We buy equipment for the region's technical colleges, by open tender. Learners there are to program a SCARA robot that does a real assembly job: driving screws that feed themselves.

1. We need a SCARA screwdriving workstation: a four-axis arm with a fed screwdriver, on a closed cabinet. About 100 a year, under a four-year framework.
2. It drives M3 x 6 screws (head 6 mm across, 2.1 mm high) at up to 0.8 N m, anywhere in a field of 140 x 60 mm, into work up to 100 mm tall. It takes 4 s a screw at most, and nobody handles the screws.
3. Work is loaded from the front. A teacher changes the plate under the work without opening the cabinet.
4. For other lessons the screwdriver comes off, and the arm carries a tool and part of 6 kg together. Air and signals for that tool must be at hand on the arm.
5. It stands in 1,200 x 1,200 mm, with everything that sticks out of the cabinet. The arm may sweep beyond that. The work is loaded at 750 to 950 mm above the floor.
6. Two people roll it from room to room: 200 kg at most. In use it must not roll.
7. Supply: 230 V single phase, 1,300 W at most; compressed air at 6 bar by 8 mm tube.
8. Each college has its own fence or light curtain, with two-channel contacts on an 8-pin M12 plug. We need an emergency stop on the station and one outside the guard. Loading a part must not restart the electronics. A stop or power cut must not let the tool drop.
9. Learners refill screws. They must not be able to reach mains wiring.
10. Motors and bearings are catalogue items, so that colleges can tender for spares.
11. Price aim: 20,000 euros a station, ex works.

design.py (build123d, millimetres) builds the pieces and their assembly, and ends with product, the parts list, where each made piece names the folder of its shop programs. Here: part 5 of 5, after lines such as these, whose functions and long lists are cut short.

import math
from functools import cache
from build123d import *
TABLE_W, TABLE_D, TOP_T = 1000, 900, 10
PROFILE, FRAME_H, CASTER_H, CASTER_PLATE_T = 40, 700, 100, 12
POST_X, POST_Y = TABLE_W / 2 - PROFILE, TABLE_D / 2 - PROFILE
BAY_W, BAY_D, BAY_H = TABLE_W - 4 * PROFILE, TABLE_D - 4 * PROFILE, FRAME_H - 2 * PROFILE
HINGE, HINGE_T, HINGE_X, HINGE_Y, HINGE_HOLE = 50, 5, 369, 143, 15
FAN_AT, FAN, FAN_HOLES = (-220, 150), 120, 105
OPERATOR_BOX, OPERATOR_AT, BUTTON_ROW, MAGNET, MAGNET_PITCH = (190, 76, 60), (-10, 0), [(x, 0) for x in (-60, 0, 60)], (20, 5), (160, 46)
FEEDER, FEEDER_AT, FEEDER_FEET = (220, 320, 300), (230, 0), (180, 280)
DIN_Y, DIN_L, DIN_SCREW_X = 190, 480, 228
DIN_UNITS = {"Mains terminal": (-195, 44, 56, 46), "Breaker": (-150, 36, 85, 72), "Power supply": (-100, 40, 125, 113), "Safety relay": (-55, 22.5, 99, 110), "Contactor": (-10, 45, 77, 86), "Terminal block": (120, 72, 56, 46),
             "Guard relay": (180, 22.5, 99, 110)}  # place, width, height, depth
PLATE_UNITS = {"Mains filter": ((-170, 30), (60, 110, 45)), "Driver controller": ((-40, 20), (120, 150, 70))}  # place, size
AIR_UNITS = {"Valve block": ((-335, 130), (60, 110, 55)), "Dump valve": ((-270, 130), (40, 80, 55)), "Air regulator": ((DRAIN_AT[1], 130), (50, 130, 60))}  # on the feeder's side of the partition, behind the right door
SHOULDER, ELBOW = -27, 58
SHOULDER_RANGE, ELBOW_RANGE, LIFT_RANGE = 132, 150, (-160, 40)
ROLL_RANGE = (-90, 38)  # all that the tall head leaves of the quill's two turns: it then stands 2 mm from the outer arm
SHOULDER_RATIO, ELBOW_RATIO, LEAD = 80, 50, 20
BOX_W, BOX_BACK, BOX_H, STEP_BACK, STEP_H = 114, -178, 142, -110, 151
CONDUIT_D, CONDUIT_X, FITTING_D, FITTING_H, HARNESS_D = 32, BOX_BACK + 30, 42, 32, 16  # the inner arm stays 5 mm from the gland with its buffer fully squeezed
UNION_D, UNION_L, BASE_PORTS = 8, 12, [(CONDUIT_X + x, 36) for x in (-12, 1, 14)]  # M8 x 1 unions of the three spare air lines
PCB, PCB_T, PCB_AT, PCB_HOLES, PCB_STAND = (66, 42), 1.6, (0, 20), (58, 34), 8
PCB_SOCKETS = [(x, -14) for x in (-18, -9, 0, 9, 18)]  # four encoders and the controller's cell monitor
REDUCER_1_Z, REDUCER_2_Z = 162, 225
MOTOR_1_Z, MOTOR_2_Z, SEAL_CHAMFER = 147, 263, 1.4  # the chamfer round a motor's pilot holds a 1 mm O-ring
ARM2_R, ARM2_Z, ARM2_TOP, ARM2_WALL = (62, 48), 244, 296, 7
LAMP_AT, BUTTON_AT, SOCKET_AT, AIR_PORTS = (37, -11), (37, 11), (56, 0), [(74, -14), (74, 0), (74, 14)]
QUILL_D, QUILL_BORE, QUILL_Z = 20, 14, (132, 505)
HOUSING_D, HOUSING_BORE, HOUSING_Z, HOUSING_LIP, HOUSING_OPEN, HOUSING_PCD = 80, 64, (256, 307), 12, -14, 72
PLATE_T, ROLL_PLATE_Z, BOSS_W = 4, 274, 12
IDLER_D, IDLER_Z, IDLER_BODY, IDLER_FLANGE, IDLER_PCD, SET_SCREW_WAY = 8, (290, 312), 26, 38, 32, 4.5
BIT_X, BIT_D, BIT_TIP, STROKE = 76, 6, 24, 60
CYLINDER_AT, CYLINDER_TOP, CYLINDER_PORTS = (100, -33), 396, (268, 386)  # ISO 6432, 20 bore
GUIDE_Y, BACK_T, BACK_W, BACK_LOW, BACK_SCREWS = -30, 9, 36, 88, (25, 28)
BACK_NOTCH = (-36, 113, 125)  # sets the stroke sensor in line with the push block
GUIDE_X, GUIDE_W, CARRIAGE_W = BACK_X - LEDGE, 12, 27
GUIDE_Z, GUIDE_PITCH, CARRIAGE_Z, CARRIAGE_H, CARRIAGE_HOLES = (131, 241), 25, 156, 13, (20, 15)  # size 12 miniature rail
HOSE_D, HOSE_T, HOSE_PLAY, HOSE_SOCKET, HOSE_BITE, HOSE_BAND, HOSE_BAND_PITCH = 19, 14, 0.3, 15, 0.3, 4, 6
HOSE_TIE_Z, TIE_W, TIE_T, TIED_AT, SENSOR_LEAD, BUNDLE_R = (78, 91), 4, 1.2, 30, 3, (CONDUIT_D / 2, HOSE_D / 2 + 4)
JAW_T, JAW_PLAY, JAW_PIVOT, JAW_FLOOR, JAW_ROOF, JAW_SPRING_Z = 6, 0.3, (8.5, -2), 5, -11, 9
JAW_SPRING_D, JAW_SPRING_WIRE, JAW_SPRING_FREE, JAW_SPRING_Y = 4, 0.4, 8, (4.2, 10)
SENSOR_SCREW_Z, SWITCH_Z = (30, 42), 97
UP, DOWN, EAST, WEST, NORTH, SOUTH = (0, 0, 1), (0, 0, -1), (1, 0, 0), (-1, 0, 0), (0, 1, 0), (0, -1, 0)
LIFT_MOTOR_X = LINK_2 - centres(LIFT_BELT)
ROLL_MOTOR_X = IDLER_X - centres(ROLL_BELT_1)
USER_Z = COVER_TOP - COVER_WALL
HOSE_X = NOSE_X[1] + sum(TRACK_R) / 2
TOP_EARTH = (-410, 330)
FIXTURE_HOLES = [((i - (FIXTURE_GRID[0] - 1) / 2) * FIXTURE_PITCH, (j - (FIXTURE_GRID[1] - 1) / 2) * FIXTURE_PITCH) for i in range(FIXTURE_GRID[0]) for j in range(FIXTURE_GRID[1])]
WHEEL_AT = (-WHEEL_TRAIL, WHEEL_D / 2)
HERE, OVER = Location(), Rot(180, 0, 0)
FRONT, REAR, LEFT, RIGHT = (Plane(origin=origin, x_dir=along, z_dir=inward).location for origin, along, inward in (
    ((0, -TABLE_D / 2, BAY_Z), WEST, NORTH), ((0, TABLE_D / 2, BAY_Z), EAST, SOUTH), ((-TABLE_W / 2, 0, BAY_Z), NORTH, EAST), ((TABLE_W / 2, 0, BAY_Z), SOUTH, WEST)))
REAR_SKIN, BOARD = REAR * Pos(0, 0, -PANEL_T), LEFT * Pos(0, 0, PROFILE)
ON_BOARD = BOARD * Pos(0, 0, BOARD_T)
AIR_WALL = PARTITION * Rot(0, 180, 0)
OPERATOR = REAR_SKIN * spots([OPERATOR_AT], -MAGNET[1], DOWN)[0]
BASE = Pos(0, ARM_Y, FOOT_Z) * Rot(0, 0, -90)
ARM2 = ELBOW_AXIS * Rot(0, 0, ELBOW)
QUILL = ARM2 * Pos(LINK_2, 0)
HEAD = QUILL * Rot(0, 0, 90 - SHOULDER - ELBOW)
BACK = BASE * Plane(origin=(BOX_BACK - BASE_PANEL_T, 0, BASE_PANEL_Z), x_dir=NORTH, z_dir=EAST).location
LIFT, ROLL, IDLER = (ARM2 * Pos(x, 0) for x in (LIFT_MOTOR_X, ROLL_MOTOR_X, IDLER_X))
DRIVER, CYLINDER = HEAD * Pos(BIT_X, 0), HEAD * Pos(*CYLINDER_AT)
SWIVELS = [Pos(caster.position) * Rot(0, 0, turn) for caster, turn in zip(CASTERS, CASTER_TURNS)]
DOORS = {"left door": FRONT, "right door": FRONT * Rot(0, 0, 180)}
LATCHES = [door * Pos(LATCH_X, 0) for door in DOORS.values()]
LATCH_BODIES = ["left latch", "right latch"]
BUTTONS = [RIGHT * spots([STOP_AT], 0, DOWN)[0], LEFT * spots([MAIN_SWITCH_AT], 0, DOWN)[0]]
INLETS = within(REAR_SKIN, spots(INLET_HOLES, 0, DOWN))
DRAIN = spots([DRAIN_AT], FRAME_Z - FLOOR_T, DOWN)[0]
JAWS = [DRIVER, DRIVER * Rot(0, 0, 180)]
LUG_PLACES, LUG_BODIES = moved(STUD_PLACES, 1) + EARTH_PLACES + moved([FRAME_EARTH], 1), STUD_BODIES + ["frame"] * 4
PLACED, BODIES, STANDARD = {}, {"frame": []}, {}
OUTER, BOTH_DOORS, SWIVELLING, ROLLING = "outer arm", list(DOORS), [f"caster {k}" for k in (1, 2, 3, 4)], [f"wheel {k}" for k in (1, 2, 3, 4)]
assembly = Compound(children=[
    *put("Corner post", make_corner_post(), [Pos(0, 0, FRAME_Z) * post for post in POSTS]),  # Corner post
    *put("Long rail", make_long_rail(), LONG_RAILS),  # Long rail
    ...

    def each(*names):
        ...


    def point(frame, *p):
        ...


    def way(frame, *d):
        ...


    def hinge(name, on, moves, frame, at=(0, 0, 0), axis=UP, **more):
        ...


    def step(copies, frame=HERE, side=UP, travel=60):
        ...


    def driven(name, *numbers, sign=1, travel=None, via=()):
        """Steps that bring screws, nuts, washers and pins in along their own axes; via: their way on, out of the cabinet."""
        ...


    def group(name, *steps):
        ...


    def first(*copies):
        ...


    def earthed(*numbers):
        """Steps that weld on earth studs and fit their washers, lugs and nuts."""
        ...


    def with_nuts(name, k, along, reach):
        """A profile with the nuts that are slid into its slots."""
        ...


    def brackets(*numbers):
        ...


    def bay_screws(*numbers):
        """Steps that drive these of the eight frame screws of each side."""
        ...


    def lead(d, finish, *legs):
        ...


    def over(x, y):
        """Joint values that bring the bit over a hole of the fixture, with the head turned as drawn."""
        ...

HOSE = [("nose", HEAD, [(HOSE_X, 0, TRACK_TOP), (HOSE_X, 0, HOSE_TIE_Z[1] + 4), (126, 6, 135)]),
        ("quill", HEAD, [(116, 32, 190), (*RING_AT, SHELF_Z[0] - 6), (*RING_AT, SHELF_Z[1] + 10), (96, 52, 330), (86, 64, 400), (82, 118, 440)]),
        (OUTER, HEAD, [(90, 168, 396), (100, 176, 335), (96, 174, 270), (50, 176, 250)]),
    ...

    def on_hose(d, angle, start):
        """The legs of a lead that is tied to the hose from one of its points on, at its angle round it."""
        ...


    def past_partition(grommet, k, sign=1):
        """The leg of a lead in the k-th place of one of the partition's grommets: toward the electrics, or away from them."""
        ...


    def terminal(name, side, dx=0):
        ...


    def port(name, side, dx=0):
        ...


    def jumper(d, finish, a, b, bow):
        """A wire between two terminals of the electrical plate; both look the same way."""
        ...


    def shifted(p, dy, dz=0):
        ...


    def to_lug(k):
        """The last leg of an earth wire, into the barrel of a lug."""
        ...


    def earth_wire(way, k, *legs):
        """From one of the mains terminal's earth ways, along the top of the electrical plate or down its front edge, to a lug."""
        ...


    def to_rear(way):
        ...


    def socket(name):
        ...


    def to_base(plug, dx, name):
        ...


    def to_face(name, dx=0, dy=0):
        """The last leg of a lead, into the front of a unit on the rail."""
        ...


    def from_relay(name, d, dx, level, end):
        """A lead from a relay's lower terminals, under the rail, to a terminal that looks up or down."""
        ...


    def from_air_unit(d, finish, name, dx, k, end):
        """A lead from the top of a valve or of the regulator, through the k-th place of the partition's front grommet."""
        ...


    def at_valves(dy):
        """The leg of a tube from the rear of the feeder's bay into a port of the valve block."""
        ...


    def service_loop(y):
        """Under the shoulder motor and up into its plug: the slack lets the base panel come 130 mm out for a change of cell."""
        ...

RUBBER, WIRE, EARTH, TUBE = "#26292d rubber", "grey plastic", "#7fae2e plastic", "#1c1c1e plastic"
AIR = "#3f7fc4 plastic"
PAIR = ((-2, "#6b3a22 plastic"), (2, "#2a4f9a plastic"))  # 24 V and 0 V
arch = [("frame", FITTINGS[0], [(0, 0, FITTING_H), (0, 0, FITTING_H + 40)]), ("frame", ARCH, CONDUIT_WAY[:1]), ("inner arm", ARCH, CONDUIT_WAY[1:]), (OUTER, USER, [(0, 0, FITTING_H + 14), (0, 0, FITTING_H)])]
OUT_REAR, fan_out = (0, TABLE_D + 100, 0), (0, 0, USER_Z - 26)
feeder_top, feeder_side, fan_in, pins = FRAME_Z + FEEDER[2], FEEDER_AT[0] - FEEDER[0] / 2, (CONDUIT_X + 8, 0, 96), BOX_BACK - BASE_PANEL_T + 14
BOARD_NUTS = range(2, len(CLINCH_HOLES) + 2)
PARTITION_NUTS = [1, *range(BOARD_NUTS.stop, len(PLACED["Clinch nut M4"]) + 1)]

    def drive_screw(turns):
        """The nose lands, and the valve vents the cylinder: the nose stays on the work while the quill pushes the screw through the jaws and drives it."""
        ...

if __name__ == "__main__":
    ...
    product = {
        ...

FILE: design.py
        "joints": [
            # The controller holds the elbow within 110 degrees, where the head clears base, riser and inner arm in any pose. It frees the rest of the fold only with the head turned outward,
            # the lift above -45 and the shoulder within 45 degrees of the front. Its zones also keep the nose off fixture and table.
            hinge("shoulder", "frame", "inner arm", BASE, (0, 0, REDUCER_1_Z + 18), range=[-SHOULDER_RANGE - SHOULDER, SHOULDER_RANGE - SHOULDER]),
            hinge("elbow", "inner arm", OUTER, ARM2, (0, 0, REDUCER_2_Z + 18), range=[-ELBOW_RANGE - ELBOW, ELBOW_RANGE - ELBOW], after={"roll": SHOULDER + ELBOW - 90}),
            hinge("roll", OUTER, "spline nut", QUILL, (0, 0, ARM2_Z + 6), range=list(ROLL_RANGE)),
            {"name": "lift", "type": "slide", "on": "spline nut", "moves": "quill", "at": point(QUILL, 0, 0, ARM2_Z), "axis": UP, "range": list(LIFT_RANGE)},
            {"name": "feed", "type": "slide", "on": "quill", "moves": "nose", "at": point(HEAD, GUIDE_X + 5.5, GUIDE_Y, CARRIAGE_Z), "axis": UP, "range": [0, STROKE]},
            hinge("bit", "quill", "bit", DRIVER, (0, 0, 270), DOWN),
            hinge("shoulder rotor", "frame", "shoulder rotor", BASE, (0, 0, MOTOR_1_Z)),
            hinge("elbow rotor", OUTER, "elbow rotor", ARM2, (0, 0, MOTOR_2_Z)),
            hinge("screw nut", OUTER, "screw nut", QUILL, (0, 0, HOUSING_Z[1] + 2)),
            hinge("lift rotor", OUTER, "lift rotor", LIFT, (0, 0, ARM2_TOP + PLATE_T)),
            hinge("idler", OUTER, "idler", IDLER, (0, 0, sum(IDLER_Z) / 2)),
            hinge("roll rotor", OUTER, "roll rotor", ROLL, (0, 0, ROLL_PLATE_Z + PLATE_T)),
            *(hinge(name, "nose", name, jaw, (0, *JAW_PIVOT), EAST, range=[0, 10]) for name, jaw in zip(("rear jaw", "front jaw"), JAWS)),
            *(hinge(name, "frame", name, door, (HINGE_X, 0, -HINGE_T), SOUTH, range=[0, 180], after={latch: 90}, holds_by="hand") for (name, door), latch in zip(DOORS.items(), LATCH_BODIES)),
            # A latch makes a quarter turn between stops in its body, and doesn't turn all round
            *(hinge(name, door, name, at, holds_by=[f"Latch lever-{k + 1}", f"Latch body-{k + 1}"]) for k, (name, door, at) in enumerate(zip(LATCH_BODIES, DOORS, LATCHES))),
            # For work the thumb wheels screw the casters' feet down, which lifts the wheels and keeps the station still; they are drawn raised and fixed
            *(hinge(name, "frame", name, at, (0, 0, 90)) for name, at in zip(SWIVELLING, SWIVELS)),
            *(hinge(name, swivel, name, at, (WHEEL_AT[0], 0, WHEEL_AT[1]), NORTH) for name, swivel, at in zip(ROLLING, SWIVELLING, SWIVELS)),
        ],
        "stops": [{"joint": name, "at": at, "between": pair} for k, name in enumerate(DOORS) for at, pair in ((0, [f"Door-{k + 1}", "Mullion-1"]), (180, [f"Door hinge leaf-{2 * k + 1}", f"Fixed hinge leaf-{2 * k + 1}"]))]
                 + [{"joint": "feed", "at": at, "between": ["Piston rod-1", "Cylinder-1"]} for at in (0, STROKE)],
        "couples": [
            {"follows": "shoulder rotor", "drive": "shoulder", "ratio": -SHOULDER_RATIO, "between": ["Shoulder wave generator-1", "Shoulder flexspline-1"], "unit": True},
            {"follows": "elbow rotor", "drive": "elbow", "ratio": -ELBOW_RATIO - 1, "between": ["Elbow wave generator-1", "Elbow circular spline-1"], "unit": True},
            {"follows": "screw nut", "drive": "lift", "ratio": -360 / LEAD, "between": ["Screw nut-1", "Quill-1"], "unit": True},  # the lift motor also turns it with the roll, to keep the height
            {"follows": "lift rotor", "drive": "screw nut", "between": ["Lift motor pulley-1", "Lift pulley-1"], "belt": "Lift belt-1"},
            {"follows": "idler", "drive": "roll", "between": ["Idler pinion-1", "Roll pulley-1"], "belt": "Second roll belt-1"},
            {"follows": "roll rotor", "drive": "idler", "between": ["Roll motor pulley-1", "Idler pulley-1"], "belt": "First roll belt-1"},
        ],
        # The screw's head opens the jaws ahead of the bit; no screw is drawn
        "followers": [{"joint": name, "between": [f"Nose jaw-{k + 1}", "Bit-1"], "toward": -1} for k, name in enumerate(("rear jaw", "front jaw"))],
        "springs": [{"copy": f"Jaw spring-{k + 1}", "from": ["nose", point(jaw, 0, JAW_SPRING_Y[0], JAW_SPRING_Z)], "to": [name, point(jaw, 0, JAW_SPRING_Y[1], JAW_SPRING_Z)]} for k, (name, jaw) in enumerate(zip(("rear jaw", "front jaw"), JAWS))],
        "drives": [
            {"joint": "shoulder", "by": ["Shoulder motor-1", "Shoulder motor rotor-1"], "rated": 34, "peak": 74, "speed": 375, "brake": False},
            {"joint": "elbow", "by": ["Elbow motor-1", "Elbow motor rotor-1"], "rated": 24, "peak": 56, "speed": 588, "brake": False},
            {"joint": "lift", "by": ["Lift motor-1", "Lift motor rotor-1"], "rated": 100, "peak": 300, "speed": 1100, "brake": True, "with": "roll"},
            {"joint": "roll", "by": ["Roll motor-1", "Roll motor rotor-1"], "rated": 4, "peak": 7, "speed": 2000, "brake": True},
            {"joint": "feed", "by": ["Cylinder-1", "Piston rod-1"], "rated": 95, "peak": 105, "speed": 300},
            {"joint": "bit", "by": ["Driver-1", "Driver spindle-1"], "rated": 0.5, "peak": 0.8, "speed": 6000},
        ],
        "tools": [{"on": "Quill-1", "at": point(QUILL, 0, 0, QUILL_Z[0]), "payload_kg": 3},  # the arm's 6 kg, less the head
                  {"on": "Bit-1", "at": point(DRIVER, 0, 0, BIT_TIP), "payload_kg": 0.01}],  # the bit carries one screw
        "carries": [{"on": ["Fixture plate-1"], "newtons": 150}],  # 5 kg of work and the head's push
        # Rails: 230 V 10 A from the mains lead, through main switch, mains terminal, breaker and filter, to the 24 V supply and the robot controller's logic, and through both contactors to its drivers, the driver controller and the feeder.
        #        24 V 5 A from the supply to both relays, guard socket (2 A), sensors, fan and the controller's I/O, through the safety relay to contactor coils and dump valve, and through both relays to the valve block.
        #        5 V from the controller to the encoders, backed by the cell on the battery board. Air at 4 bar from the regulator, through the dump valve; air, exhaust and condensate stay in the feeder's bay.
        # Shoulder and elbow motors (200 W, 6 A peak), lift and roll motors (100 W, 3.5 A peak): the controller's four drivers, by the power cable (13 A pins) and the harness.
        # Their encoders: the controller's encoder inputs, by the signal cable and the battery board. Lamp: its motor-on output.
        # Lift and roll brakes (24 V 0.25 A each; the roll's by its motor's power lead): the controller's brake outputs, or the brake button. The logic supply feeds them, so that the button frees the quill after a stop too.
        # Screwdriver: the driver controller, by the driver cable. Cylinder: the valve block, by two tubes; feeder: its blow air, by a third.
        # Valve block (nose down, nose up, blow): three controller outputs, by the terminal block and a core each; the coils' common comes from the guard relay.
        # Work sensor, stroke sensor, pressure switch, the feeder's passage sensor and the start button: controller inputs, by the terminal block. Fan: the terminal block.
        # Both stop buttons: in series on both channels of the safety relay. At once it vents the air and has the controller brake the arm; after 0.5 s it drops both contactors,
        # which cut the four axes, the screwdriver and the feeder, and the brakes close. Only the reset button closes it again, and only if the contactors' mirror contacts show both open.
        # Guard: a protective stop, on both channels of the guard relay. At once it vents the cylinder and has the controller brake the arm; after 0.5 s it takes the torque off the four axes and the screwdriver,
        # by their controllers' safe inputs. The contactors stay closed, so controllers and feeder keep their mains while a part is loaded; the start button closes it again once the guard is clear.
        # The station has no guard of its own: it stands behind a fence or light curtain, which plugs into the guard socket
        # In use the operator box hangs outside that guard, at the loading place. It is drawn parked on the rear panel, without the length of its lead
        # Earth: a wire each from the mains terminal to frame, table top, electrical plate, partition and panels, from the surround to each door, and from the power cable to the base panel.
        # A cable is drawn as one line with all its cores; the earth cores of the motors' cables, which bond both arms, are among them
        "cables": [
            lead(CONDUIT_D, RUBBER, *arch),
            lead(HARNESS_D, WIRE, ("frame", BASE, [fan_in, (CONDUIT_X, 0, 126)]), *arch, (OUTER, ARM2, [(0, 0, USER_Z - 14), fan_out])),  # leads and air tubes as one bundle
            *(lead(6, WIRE, ("frame", BASE, [(pins, s * 15, 52), (-140, s * 22, 50), (-100, s * 28, 36), (-66, s * 28, 48), (-76, s * 22, 70), (-115, s * 8, 68), (-136, s * 3, 78), fan_in])) for s in (-1, 1)),
            *(lead(4, TUBE, ("frame", BASE, [(x, y, BOX_H - UNION_L), (x, y, 112), (CONDUIT_X + 16 + 4 * k, y - 2, 84), (CONDUIT_X + 20 + 3 * k, 18, 66), (CONDUIT_X + 14, 4, 76), fan_in])) for k, (x, y) in enumerate(BASE_PORTS)),
            *(lead(4, TUBE, (OUTER, ARM2, [fan_out, (14, y / 3, 362), (46, y * 1.5, 370), (x - 12, y, 374), (x, y, USER_Z - UNION_L)])) for x, y in AIR_PORTS),
            *(lead(4, WIRE, ("frame", BASE, [(pins, s * 22, 50), (pins + 22, s * 16, 44), *service_loop(s * 9)])) for s in (-1, 1)),
            *(lead(1.2, core, ("frame", BACK, [(x + s / 2, y + PCB_AT[1], PCB_STAND + PCB_T + up) for up in (0, 16)]), ("frame", BASE, [(a, b + s / 2, c) for a, b, c in to])) for s, core in PAIR
              for (x, y), to in zip(PCB_SOCKETS, ([(pins + 26, -14, 62), *service_loop(-13)], *([(pins + 18, 10 + k * 6, 70), (pins + 12, 17 + k * 3, 60), (pins, 18 + k * 3, 59)] for k in (-1, 0, 1)), [(pins + 17, 26, 68), (pins + 11, 26, 57), (pins, 25, 56)]))),
            *(lead(4, WIRE, (OUTER, ARM2, [fan_out, (-16, s * 6, 364), (-33, s * 9, 355), (-35, s * 9, 340), (-35, s * 9, 327)])) for s in (-1, 1)),
            *(lead(4, WIRE, (OUTER, ARM2, [fan_out, (22, -12, 364), (48, -27, 372 + s * 3), (LIFT_MOTOR_X + s * 6 - 6, -26, 371 + s * 3), (LIFT_MOTOR_X + s * 6, -25, 360), (LIFT_MOTOR_X + s * 6, -25, 351)])) for s in (-1, 1)),
            *(lead(4, WIRE, (OUTER, ARM2, [fan_out, (20, -18, 362), (60, -36, 368 + s * 3), (105, -35, 374 + s * 3), (ROLL_MOTOR_X + s * 6 - 6, -27, 372 + s * 2), (ROLL_MOTOR_X + s * 6, -25, 362), (ROLL_MOTOR_X + s * 6, -25, 354.5)])) for s in (-1, 1)),
            lead(3, WIRE, (OUTER, ARM2, [fan_out, (25, 18, 360), (80, 32, 345), (114, 34, 312), (113, 34, 288), (108, 32, 270), (98, 22, 261), (LIFT_MOTOR_X + 16, 16.5, 261)])),
            *(lead(1.5, core, (OUTER, ARM2, [fan_out, (x / 2, y / 2 + s, 366), (x - 2, y + s, 370), (x, y + s, USER_Z - 20)])) for x, y in (LAMP_AT, BUTTON_AT) for s, core in PAIR),
            lead(3, WIRE, (OUTER, ARM2, [fan_out, (25, 0, 370), (50, 0, 378), (SOCKET_AT[0], 0, USER_Z - 9)])),
            lead(10, RUBBER, *to_base(0, -6, "motors")), lead(8, RUBBER, *to_base(1, 6, "signals")),
            # head
            lead(HOSE_D, "#cfc96a plastic", *HOSE, ("frame", HERE, [(140, 270, 620), (FEEDER_AT[0], 115, feeder_top + 90), (FEEDER_AT[0], 110, feeder_top + 30)])),  # the feed hose is flat, 19 x 14, with a T-shaped way
            lead(5, RUBBER, ("quill", DRIVER, [(0, 19, 445), (0, 40, 446), (2, 78, 449)]), *on_hose(5, -100, 8), past_partition(0, 0), ("frame", ON_BOARD, [(-20, 60, 160), (-40, 50, 100), (-40, 50, 70)])),
            lead(4, TUBE, ("quill", CYLINDER, [(-19, 0, CYLINDER_PORTS[1] + 20), (-17, 2, CYLINDER_PORTS[1] + 28), (-4, 12, CYLINDER_PORTS[1] + 26), (1, 30, 410), (-1, 70, 412)]), *on_hose(4, -50, 8),
                 ("frame", AIR_WALL, [(335, 215, 45), (220, 175, 60), *at_valves(25)])),
            lead(4, TUBE, ("quill", CYLINDER, [(-19, 0, CYLINDER_PORTS[0] + 20), (-18, 4, CYLINDER_PORTS[0] + 30), (-7, 17, CYLINDER_PORTS[0] + 32), (2, 42, 304), (4, 68, 335)]), *on_hose(4, -10, 7),
                 ("frame", AIR_WALL, [(335, 205, 50), (220, 160, 60), *at_valves(0)])),
            lead(SENSOR_LEAD, RUBBER, ("nose", HEAD, [(47, 7, 40), (52, 16, 44), (90, 16, 48), (120, 14, 56), (HOSE_X, (HOSE_D + SENSOR_LEAD) / 2, HOSE_TIE_Z[0] - 4)]), *on_hose(SENSOR_LEAD, 90, 1), past_partition(0, 3), to_face("Terminal block", 20)),
            lead(SENSOR_LEAD, RUBBER, ("quill", HEAD, [(48, BACK_NOTCH[0] - 3.5, SWITCH_Z), (41, -32, SWITCH_Z + 4), (42, 0, 118), (46, 26, 128), (68, 36, 160), (88, 50, 205)]), *on_hose(SENSOR_LEAD, 170, 4), past_partition(0, 4), to_face("Terminal block", 5)),
            # mains
            lead(8, RUBBER, ("frame", INLETS[0], [(0, 0, 25), (0, 0, -12), (0, 0, -35)]), ("frame", HERE, [(-335, 370, 400), (-370, 325, 500)]), ("frame", BUTTONS[1], [(5, 0, -80), (5, 0, -50)])),
            lead(8, RUBBER, ("frame", BUTTONS[1], [(-5, 0, -50), (-5, 0, -75)]), ("frame", ON_BOARD, [(270, 10, 95), (200, -95, 110), (0, -100, 110), (-170, -80, 90), (-215, 60, 75), (-198, 120, 45), shifted(terminal("Mains terminal", -1), -14), terminal("Mains terminal", -1)])),
            jumper(5, WIRE, terminal("Mains terminal", 1, 14), terminal("Breaker", 1, 6), 32),
            lead(5, WIRE, ("frame", ON_BOARD, [terminal("Breaker", -1, 8), shifted(terminal("Breaker", -1, 8), -20), shifted(port("Mains filter", 1, 18), 20), port("Mains filter", 1, 18)])),
            lead(5, WIRE, ("frame", ON_BOARD, [(-140, 60, 28), (-122, 68, 28), (-110, 105, 28), terminal("Power supply", -1, -8)])),
            lead(6, WIRE, ("frame", ON_BOARD, [port("Mains filter", -1), (-170, -60, 30), (-110, -125, 40), (150, -130, 45)]), ("frame", HERE, [(-400, 285, 275), *socket("logic mains")])),
            lead(5, WIRE, ("frame", ON_BOARD, [(-140, 45, 28), (-116, 60, 36), (-100, 108, 44), (-30, 120, 36), shifted(terminal("Contactor", -1), -14), terminal("Contactor", -1)])),
            jumper(5, WIRE, terminal("Contactor", 1, 8), terminal("Contactor", 1, 58), 40),
            lead(8, WIRE, ("frame", ON_BOARD, [terminal("Contactor", -1, 56), (46, 110, 32), (46, -60, 50), (130, -110, 70)]), ("frame", HERE, [(-350, 240, 325), (-325, 295, 270), *socket("drive mains")])),
            lead(5, WIRE, ("frame", ON_BOARD, [terminal("Contactor", -1, 34), shifted(terminal("Contactor", -1, 34), -16), shifted(port("Driver controller", 1, 52), 16), port("Driver controller", 1, 52)])),

            lead(6, WIRE, ("frame", ON_BOARD, [terminal("Contactor", -1, 44), (34, 110, 32), (32, -40, 50), (24, -90, 130)]), past_partition(1, 0, -1), ("frame", HERE, [(80, 0, 320), (feeder_side, 0, 300)])),
            # stop circuit
            jumper(3, WIRE, terminal("Power supply", 1, 8), terminal("Safety relay", 1, -5), 30), jumper(3, WIRE, terminal("Power supply", 1, -8), terminal("Terminal block", 1, -20), 70),
            jumper(4, WIRE, terminal("Safety relay", 1, 5), terminal("Contactor", 1, -10), 30), jumper(4, WIRE, terminal("Safety relay", 1), terminal("Contactor", 1, 40), 55),  # coils and mirror contacts
            lead(4, WIRE, ("frame", BUTTONS[0], [(0, 0, -40), (0, 0, -90)]), ("frame", HERE, [(300, 80, 720), (130, 270, 680)]), past_partition(0, 5), to_face("Safety relay", 0, 14)),
            lead(6, RUBBER, ("frame", OPERATOR, [(-OPERATOR_BOX[0] / 2, 0, 30), (-125, 5, 32), (-150, 60, 50), (-140, 108, 62)]), ("frame", INLETS[3], [(0, 0, 42), (0, 0, 25), (0, 0, -12), (0, 0, -35)]), ("frame", HERE, [(-180, 250, 480)]), to_face("Safety relay")),
            lead(5, WIRE, ("frame", INLETS[2], [(0, 0, -14), (0, 0, -60)]), ("frame", HERE, [(-220, 290, 500)]), to_face("Guard relay", 0, -14)),
            *(from_air_unit(2, core, "Dump valve", s, 4 + k, to_face("Safety relay", s, -14)) for k, (s, core) in enumerate(PAIR)),
            jumper(4, WIRE, terminal("Safety relay", 1, 9), terminal("Guard relay", 1), 75),  # the guard relay's 24 V and the start button's second contact
            from_air_unit(2, PAIR[0][1], "Valve block", -15, 0, to_face("Guard relay", 0, 14)), from_relay("Guard relay", 4, -6, 114, port("Driver controller", 1, 44)),
            lead(5, WIRE, ("frame", ON_BOARD, [terminal("Guard relay", -1, 6), shifted(terminal("Guard relay", -1, 6), -20), (205, 40, 80), (250, -80, 200)]), ("frame", HERE, [(-110, 290, 285), *socket("safeguard")])),
            from_relay("Safety relay", 4, 7, 128, terminal("Terminal block", -1, -31)),  # the stop signal and the start button's cores
            # signals and air
            *(lead(2, core, ("frame", REAR_SKIN, [(FAN_AT[0] - 55, FAN_AT[1] + 40 + s, 26.5), (FAN_AT[0] - 60, FAN_AT[1] + 45 + s, 70)]), ("frame", ON_BOARD, [(190, DIN_Y + 65 - s, 50), shifted(terminal("Terminal block", 1, 20 + s), 22), terminal("Terminal block", 1, 20 + s)])) for s, core in PAIR),
            *(from_air_unit(2, PAIR[1][1], "Valve block", 6 * k, k, to_face("Terminal block", -4 - 6 * k)) for k in (1, 2, 3)),
            lead(3, WIRE, ("frame", ON_BOARD, [terminal("Terminal block", -1, -23), (92, 130, 28), (40, 112, 48), (0, 110, 36), port("Driver controller", 1, 36)])),
            lead(6, WIRE, ("frame", ON_BOARD, [terminal("Terminal block", -1, 24), (146, 120, 40), (165, 60, 80), (180, -50, 95), (220, -110, 140)]), ("frame", HERE, [(-275, 285, 270), *socket("I/O")])),
            from_air_unit(3, WIRE, "Air regulator", 18, 6, to_face("Terminal block", -30)),
            lead(4, WIRE, ("frame", ON_BOARD, [terminal("Terminal block", -1, 5), (124, 120, 40), (122, 60, 80), (90, -70, 150)]), past_partition(1, 2, -1), ("frame", HERE, [(80, 45, 338), (feeder_side, 50, 330)])),
            lead(8, AIR, ("frame", INLETS[1], [(0, 0, -20), (0, 0, -70)]), ("frame", AIR_WALL, [(270, -20, 90), (60, 90, 36), (-130, 130, 28), (-185, 130, 28)])),
            lead(8, AIR, ("frame", AIR_WALL, [(-235, 130, 20), (-250, 130, 20)])), lead(8, AIR, ("frame", AIR_WALL, [(-290, 130, 20), (-305, 130, 20)])),
            lead(8, TUBE, ("frame", AIR_WALL, [port("Air regulator", -1), shifted(port("Air regulator", -1), -60)]), ("frame", DRAIN, [(0, 0, -90), (0, 0, -20)])),
            lead(6, AIR, ("frame", AIR_WALL, at_valves(-25)[::-1]), ("frame", HERE, [(115, 20, 490), (150, 105, feeder_top + 22), (FEEDER_AT[0] - 25, 110, feeder_top + 15)])),
            # earth
            lead(3, EARTH, ("frame", ON_BOARD, [terminal("Mains terminal", -1, -17), shifted(terminal("Mains terminal", -1, -17), -10, -4)]), to_lug(9)),
            earth_wire(0, 7, (ON_BOARD, [(-250, 262, 24)]), (FRONT, [(400, 200, 50), (397, 100, 20)])),
            earth_wire(1, 12, to_rear(1), (ON_BOARD, [(300, 280, 14)])), earth_wire(2, 3, to_rear(2), (ON_BOARD, [(292, 275, 0)])), earth_wire(3, 10, to_rear(3), (HERE, [(TOP_EARTH[0], 268, 785)])),
            earth_wire(4, 5, to_rear(4), (HERE, [(-400, 385, 745)])), earth_wire(5, 4, to_rear(5), (HERE, [(-330, 310, 730)]), past_partition(0, 6, -1), (HERE, [(250, 320, 720), (450, 310, 745)])),
            earth_wire(6, 11, to_rear(6), (HERE, [(-370, 380, 745), (-40, 396, 752)])),
            *(lead(3, EARTH, (*to_lug(k + 6)[:2], to_lug(k + 6)[2][::-1]), (name, FRONT, [(side * 365, 70, 42)]), to_lug(k)) for k, name, side in zip((1, 2), DOORS, (1, -1))),
            lead(2, EARTH, ("frame", BASE, [(pins, -18, 45), (pins + 11, -14, 40), (pins + 11, -6, 33), (pins + 1, 0, 32)]), ("frame", LUG_PLACES[5], [(0, -16, 2.5)])),
        ],
        "order": group(
            "station",
            # frame
            [with_nuts("Corner post", k, UP, (PROFILE, PROFILE, FRAME_H / 2)) for k in (1, 2, 3, 4)],
            [with_nuts(name, k + 1, EAST, (length / 2, PROFILE / 2, PROFILE / 2)) for name, length in (("Long rail", BAY_W), ("Side rail", BAY_D), ("Cross rail", 2 * POST_Y), ("Floor rail", 2 * POST_Y)) for k in range(len(PLACED[name]))],
            {"put": ["@Corner post 3"]}, step("@Long rail 1", side=EAST), step("@Corner post 4", side=EAST), step("@Side rail 1", side=NORTH), step("@Side rail 2", side=NORTH), step("@Corner post 2", side=NORTH), step("@Corner post 1", side=NORTH),
            step("@Long rail 2", side=NORTH), step("@Floor rail 1"), brackets(*range(1, 17), 21, 22), driven("Frame screw", *range(41, 45), travel=55, via=[(0, 0, 300), OUT_REAR]), *bay_screws(1, 2, 3, 4, 6, 7),
            # the upper rails are laid on their brackets
            [step(f"@{name}") for name in ("Long rail 3", "Long rail 4", "Side rail 3", "Side rail 4")], *bay_screws(5, 8),
            [group(f"bearer {k}", {"put": [f"@Cross rail {k}"]}, brackets(*pair), driven("Frame screw", *bolts, travel=55, via=[(0, 0, 60)])) for k, pair, bolts in ((1, (18, 19), (35, 38)), (2, (17, 20), (34, 39)))],
            step("@bearer 1"), driven("Frame screw", 36, 37, travel=55, via=[(0, 0, 60)]), step("@bearer 2"), driven("Frame screw", 33, 40, travel=55, via=[(0, 0, 60)]),
            step(each("Caster plate"), side=DOWN), driven("Caster plate screw"), group("floor", first("Floor sheet"), driven("Drain outlet", travel=30), driven("Inlet nut", 5, sign=-1)), step("@floor", side=DOWN), driven("Floor screw"),
            [step([f"Caster {part}-{k}" for part in ("stem", "body", "thumb wheel", "foot", "wheel")], side=DOWN, travel=30) for k in (1, 2, 3, 4)],
            # electrical plate and side panels
            group("electrics", first("Electrical plate"), driven("Clinch nut M4", *BOARD_NUTS), step("DIN rail", BOARD), driven("DIN rail screw"), step(each(*DIN_UNITS), BOARD, EAST, DIN_L + 20), step(each(*PLATE_UNITS), BOARD), driven("Device screw", 1, 2, 3, 4), driven("Earth lock washer", 9), driven("Earth lug", 9), driven("Earth screw", 1)),
            step("@electrics", BOARD, UP, 100), driven("Electrical plate screw", via=[(150, 0, 0), (0, 0, FRAME_H + 100)]), driven("Frame earth washer"), driven("Earth lug", 12), driven("Frame earth screw"),
            group("left", first("Left panel"), earthed(3), driven("Main switch", travel=60), driven("Button nut", 2, sign=-1, travel=60)),
            group("right", first("Right panel"), earthed(4), driven("Stop button", travel=50), driven("Button nut", 1, sign=-1, travel=50)),
            step("@left", LEFT, DOWN, 80), driven("Panel screw", 5, 6, 7, 8, via=[(130, 0, 0), OUT_REAR]), step("@right", RIGHT, DOWN, 80), driven("Panel screw", 9, 10, 11, 12, via=[(-130, 0, 0), OUT_REAR]),
            # top and fixture
            group("top", first("Table top"), driven("Earth lock washer", 10), driven("Earth lug", 10), driven("Earth screw", 2)), step("@top"), driven("Top screw"), driven("Top edge screw"), driven("Grommet", 1, 2), driven("Dowel", 1, 2, 3, 4), step("Fixture plate"), driven("Fixture screw"),
            # the front with its doors, then partition and riser, what the cabinet holds, and the rear panel
            [group(name, first(f"Door-{k}"), earthed(k), step([f"Latch body-{k}", f"Latch lever-{k}", f"Latch lock-{k}"], FRONT, DOWN), driven("Latch nut", k),
                   [step([f"Fixed hinge leaf-{j}", f"Door hinge leaf-{j}"], FRONT, DOWN) for j in (2 * k - 1, 2 * k)], driven("Door screw with thread lock", *range(4 * k - 3, 4 * k + 1)), driven("Door nut", *range(4 * k - 3, 4 * k + 1))) for k, name in enumerate(DOORS, 1)],
            group("front", first("Door surround"), earthed(7, 8), [step(f"@{name}", FRONT, DOWN) for name in DOORS], driven("Hinge screw with thread lock"), driven("Hinge nut")),
            step("@front", FRONT, DOWN), driven("Panel screw", 1, 2, 3, 4, via=[OUT_REAR]), step("Mullion", FRONT, UP, 60), driven("Mullion screw", via=[OUT_REAR]),
            driven("Latch cam", via=[OUT_REAR]), driven("Cam screw with thread lock", via=[OUT_REAR]),
            group("partition", first("Partition"), driven("Clinch nut M4", *PARTITION_NUTS), driven("Grommet", 3, 4, 5), driven("Earth lock washer", 11), driven("Earth lug", 11), driven("Earth screw", 3),
                  step(each(*AIR_UNITS), AIR_WALL), driven("Device screw", *range(5, 11))),
            step("@partition", side=NORTH, travel=TABLE_D), driven("Partition screw", via=[OUT_REAR]),
            group("riser", first("Riser web"), driven("Dowel", 5, 6), step(["Riser leg-1"], side=EAST), step(["Riser leg-2"], side=WEST), driven("Web screw"), step("Riser top"), driven("Riser top screw"), driven("Dowel", 7), driven("Diamond pin")),
            step("@riser"), driven("Riser washer", via=[OUT_REAR]), driven("Riser bolt", via=[OUT_REAR]),
            {"put": each("Robot controller", "Screw feeder"), "path": [[0, 0, 90], [0, 700, 0]]}, driven("Unit screw with thread lock"),
            group("rear", first("Rear panel"), earthed(5), step("Fan", REAR), driven("Fan screw"), driven("Cable gland"), driven("Air inlet", travel=30), driven("Guard socket"), driven("Inlet nut", 1, 2, 3, 4, sign=-1)),
            step("@rear", REAR, DOWN), driven("Rear panel screw"),
            group("operator box", first("Operator box", "Outer stop button", "Start button", "Reset button"), driven("Box magnet")), step("@operator box", OPERATOR),
            # base and shoulder
            step("Base"), driven("Foot washer"), driven("Foot bolt"), driven("Conduit fitting", 1), driven("Conduit nut", 1, sign=-1), driven("Air fitting", 4, 5, 6), step("Stop buffer"),
            [group(f"{name} motor", first(f"{name} motor", f"{name} motor rotor"), step([f"Motor O-ring-{k}"], side=side, travel=35), step(f"{name} wave generator", side=side, travel=30), driven("Wave generator screw with thread lock", k)) for name, side, k in (("Shoulder", UP, 1), ("Elbow", DOWN, 2))],
            [group(f"{name} reducer", first(f"{name} circular spline", f"{name} flexspline"), step([f"Spline O-ring-{k}"], side=DOWN, travel=10), step([f"Flexspline O-ring-{k}"], travel=10)) for name, k in (("Shoulder", 1), ("Elbow", 2))],
            group("shoulder", first("Reducer seat"), step("@Shoulder reducer"), driven("Shoulder spline screw with thread lock"), step("@Shoulder motor", side=DOWN), driven("Shoulder motor screw with thread lock")),
            step("@shoulder", travel=130), driven("Seat screw"),
            group("back", first("Base panel"), earthed(6), driven("Standoff", sign=-1), step("Battery board", BACK), driven("Board screw"), driven("Base plug"), driven("Signal plug"), driven("Plug screw")),
            step("@back", BACK, DOWN), driven("Base panel screw"),
            # inner arm and elbow
            group("inner arm", first("Inner arm"), step("Elbow stop buffer"), step("@Elbow reducer"), driven("Elbow spline screw with thread lock")),
            step("@inner arm"), driven("Shoulder ring screw with thread lock"), step("Shoulder cap"), driven("Cap screw"),
            group("outer arm", first("Outer arm"), step("Hose guide", side=DOWN), driven("Hose guide screw with thread lock"), driven("Guide bush")), step("@outer arm"), driven("Elbow ring screw with thread lock"), step("@Elbow motor"), driven("Elbow motor screw with thread lock"),
            # quill and its drives
            step("Nut housing"), driven("Housing screw"), step(each("Spline nut bearing", "Spline nut"), side=DOWN), driven("Spline bearing screw", travel=40),
            {"put": ["Roll pulley-1"], "path": [[0, 0, 3], way(ARM2, -85, 0, 0), [0, 0, 50]]}, driven("Pulley screw with thread lock", *range(1, 7)),
            group("screw nut", first("Screw nut bearing", "Screw nut"), step("Lift pulley", side=DOWN), driven("Pulley screw with thread lock", *range(7, 13))),
            # The upper bearing is pressed on to the shaft by its inner ring and into the housing by its outer ring, the lower one by both rings at once
            group("idler shaft", first("Idler shaft"), step(["Idler bearing outer ring-2", "Idler bearing inner ring-2"], side=DOWN, travel=70)),
            group("idler", first("Idler plate"), step("Idler housing"), driven("Idler housing screw"), step("@idler shaft", travel=70), step(["Idler bearing outer ring-1", "Idler bearing inner ring-1"], side=DOWN),
                  step("Idler shim", side=DOWN), step("Idler pinion", side=DOWN), driven("Pinion screw with thread lock", 5, 6), step("Idler pulley", side=DOWN), driven("Idler pulley screw with thread lock", travel=30)),
            group("roll motor", first("Roll plate"), step(each("Roll motor", "Roll motor rotor")), driven("Small motor screw with thread lock", 3, 4), step("Roll motor pulley", side=DOWN), driven("Pinion screw with thread lock", 3, 4)),
            group("brake", first("Brake plate"), driven("Brake dowel"), step(each("Brake", "Brake disc"), side=DOWN), driven("Brake screw with thread lock")),
            group("lift motor", first("Lift plate"), step(each("Lift motor", "Lift motor rotor")), driven("Small motor screw with thread lock", 1, 2), step("Lift motor pulley", side=DOWN), driven("Pinion screw with thread lock", 1, 2), step("Brake hub", side=DOWN), driven("Hub screw with thread lock"),
                  step("@brake", side=DOWN), driven("Brake post screw with thread lock")),
            # The belts are endless. Each is slipped on from below as its unit is lowered, the lift belt over the brake and round its pillar, and is laid into the nut housing before the screw nut goes in
            step("@idler"), step("@roll motor"), step("@lift motor"), [{"put": [f"{belt}-1"], "in_place": "wound"} for belt in ("First roll belt", "Second roll belt", "Lift belt")],
            step("@screw nut"), driven("Screw bearing screw"), driven("Plate washer"), driven("Plate screw"),
            # The quill goes in with the screw nut turning; casters, cylinder, rod and floating joint are screwed in, not pushed
            step("Quill", travel=220), step("Nut cover", side=DOWN, travel=130), driven("Nut cover screw", travel=30),
            group("connectors", first("Connector plate"), driven("Conduit fitting", 2), driven("Conduit nut", 2, sign=-1), driven("Lamp", travel=30), driven("Brake button", travel=30), driven("Air fitting", 1, 2, 3), driven("User socket"), driven("Socket screw")),
            [group(f"stand {k}", first(name), driven("Clinch nut M3", k, k + 2, travel=8), driven("Cover standoff", k, sign=-1)) for k, name in enumerate(("Near plate stand", "Plate stand"), 1)],
            step("@stand 1"), step("@stand 2"), driven("Stand screw with thread lock"), step("@connectors"), driven("Connector plate screw"), step("Arm cover", travel=220), driven("Cover top screw"), driven("Cover side screw"),
            [group(f"collar {k}", first(f"Stop collar-{k}"), step([f"Quill buffer-{k}"], side=side)) for k, side in ((1, UP), (2, DOWN))], step("@collar 1", side=DOWN, travel=70), step("@collar 2"),
            step(["Circlip-1"], side=DOWN), step(["Circlip-2"]), driven("Collar screw with thread lock"),
            # screwdriver head
            group("nose", first("Nosepiece"), [step([f"{name}-{k + 1}"], jaw, NORTH, 20) for name in ("Jaw spring", "Nose jaw") for k, jaw in enumerate(JAWS)], driven("Jaw pin"), step("Nose carrier"), driven("Nose screw", travel=60),
                  step("Rear track", side=EAST), step("Front track", side=SOUTH), step("Track strap", side=SOUTH), driven("Track screw"), driven("Strap screw with thread lock"), step("Work sensor", side=WEST), driven("Sensor screw")),
            group("cylinder", first("Cylinder", "Piston rod"), driven("Rod lock nut", sign=-1)),
            group("head", first("Quill clamp"), step("Rail plate", side=EAST), driven("Rail plate screw"), step("Guide rail", side=EAST), driven("Guide rail screw"), driven("Slide stop screw with thread lock"), step("Carriage", travel=120), step("Push block", side=EAST), driven("Carriage screw"),
                  step("Floating joint"), step("Driver plate"), driven("Driver plate screw"), driven("Eye bush"), step("Side plate", side=SOUTH), driven("Side plate screw"), driven("Side top screw"), step("Stroke sensor", side=SOUTH), driven("Stroke sensor screw"),
                  step("@nose", side=NORTH), driven("Carrier screw"), step("@cylinder", travel=130), driven("Flow control"), step(each("Driver", "Driver spindle", "Bit"), travel=260), driven("Driver clamp screw")),
            step("@head", side=DOWN, travel=50), driven("Flat screw with thread lock"), driven("Clamp screw"), {"put": each("Hose tie", "Harness tie", "Conduit tie"), "in_place": "tied"},
        )["steps"],
        "show": [
            {"move": over(*FIXTURE_HOLES[4]), "seconds": 0.7}, *drive_screw(1),
            {"move": over(*FIXTURE_HOLES[-3]), "seconds": 0.7}, *drive_screw(2),
            {"move": {"shoulder": 70, "elbow": -110, "roll": -60, "lift": 30}, "seconds": 1.2}, {"move": {"shoulder": 0, "elbow": 0, "roll": 0, "lift": 0}, "seconds": 1.1},
        ],
        # grams: an estimate; the arm alone is 17 kg
        "spec": {"grams": 158000, "volts": 230, "watts": 1300},
    }
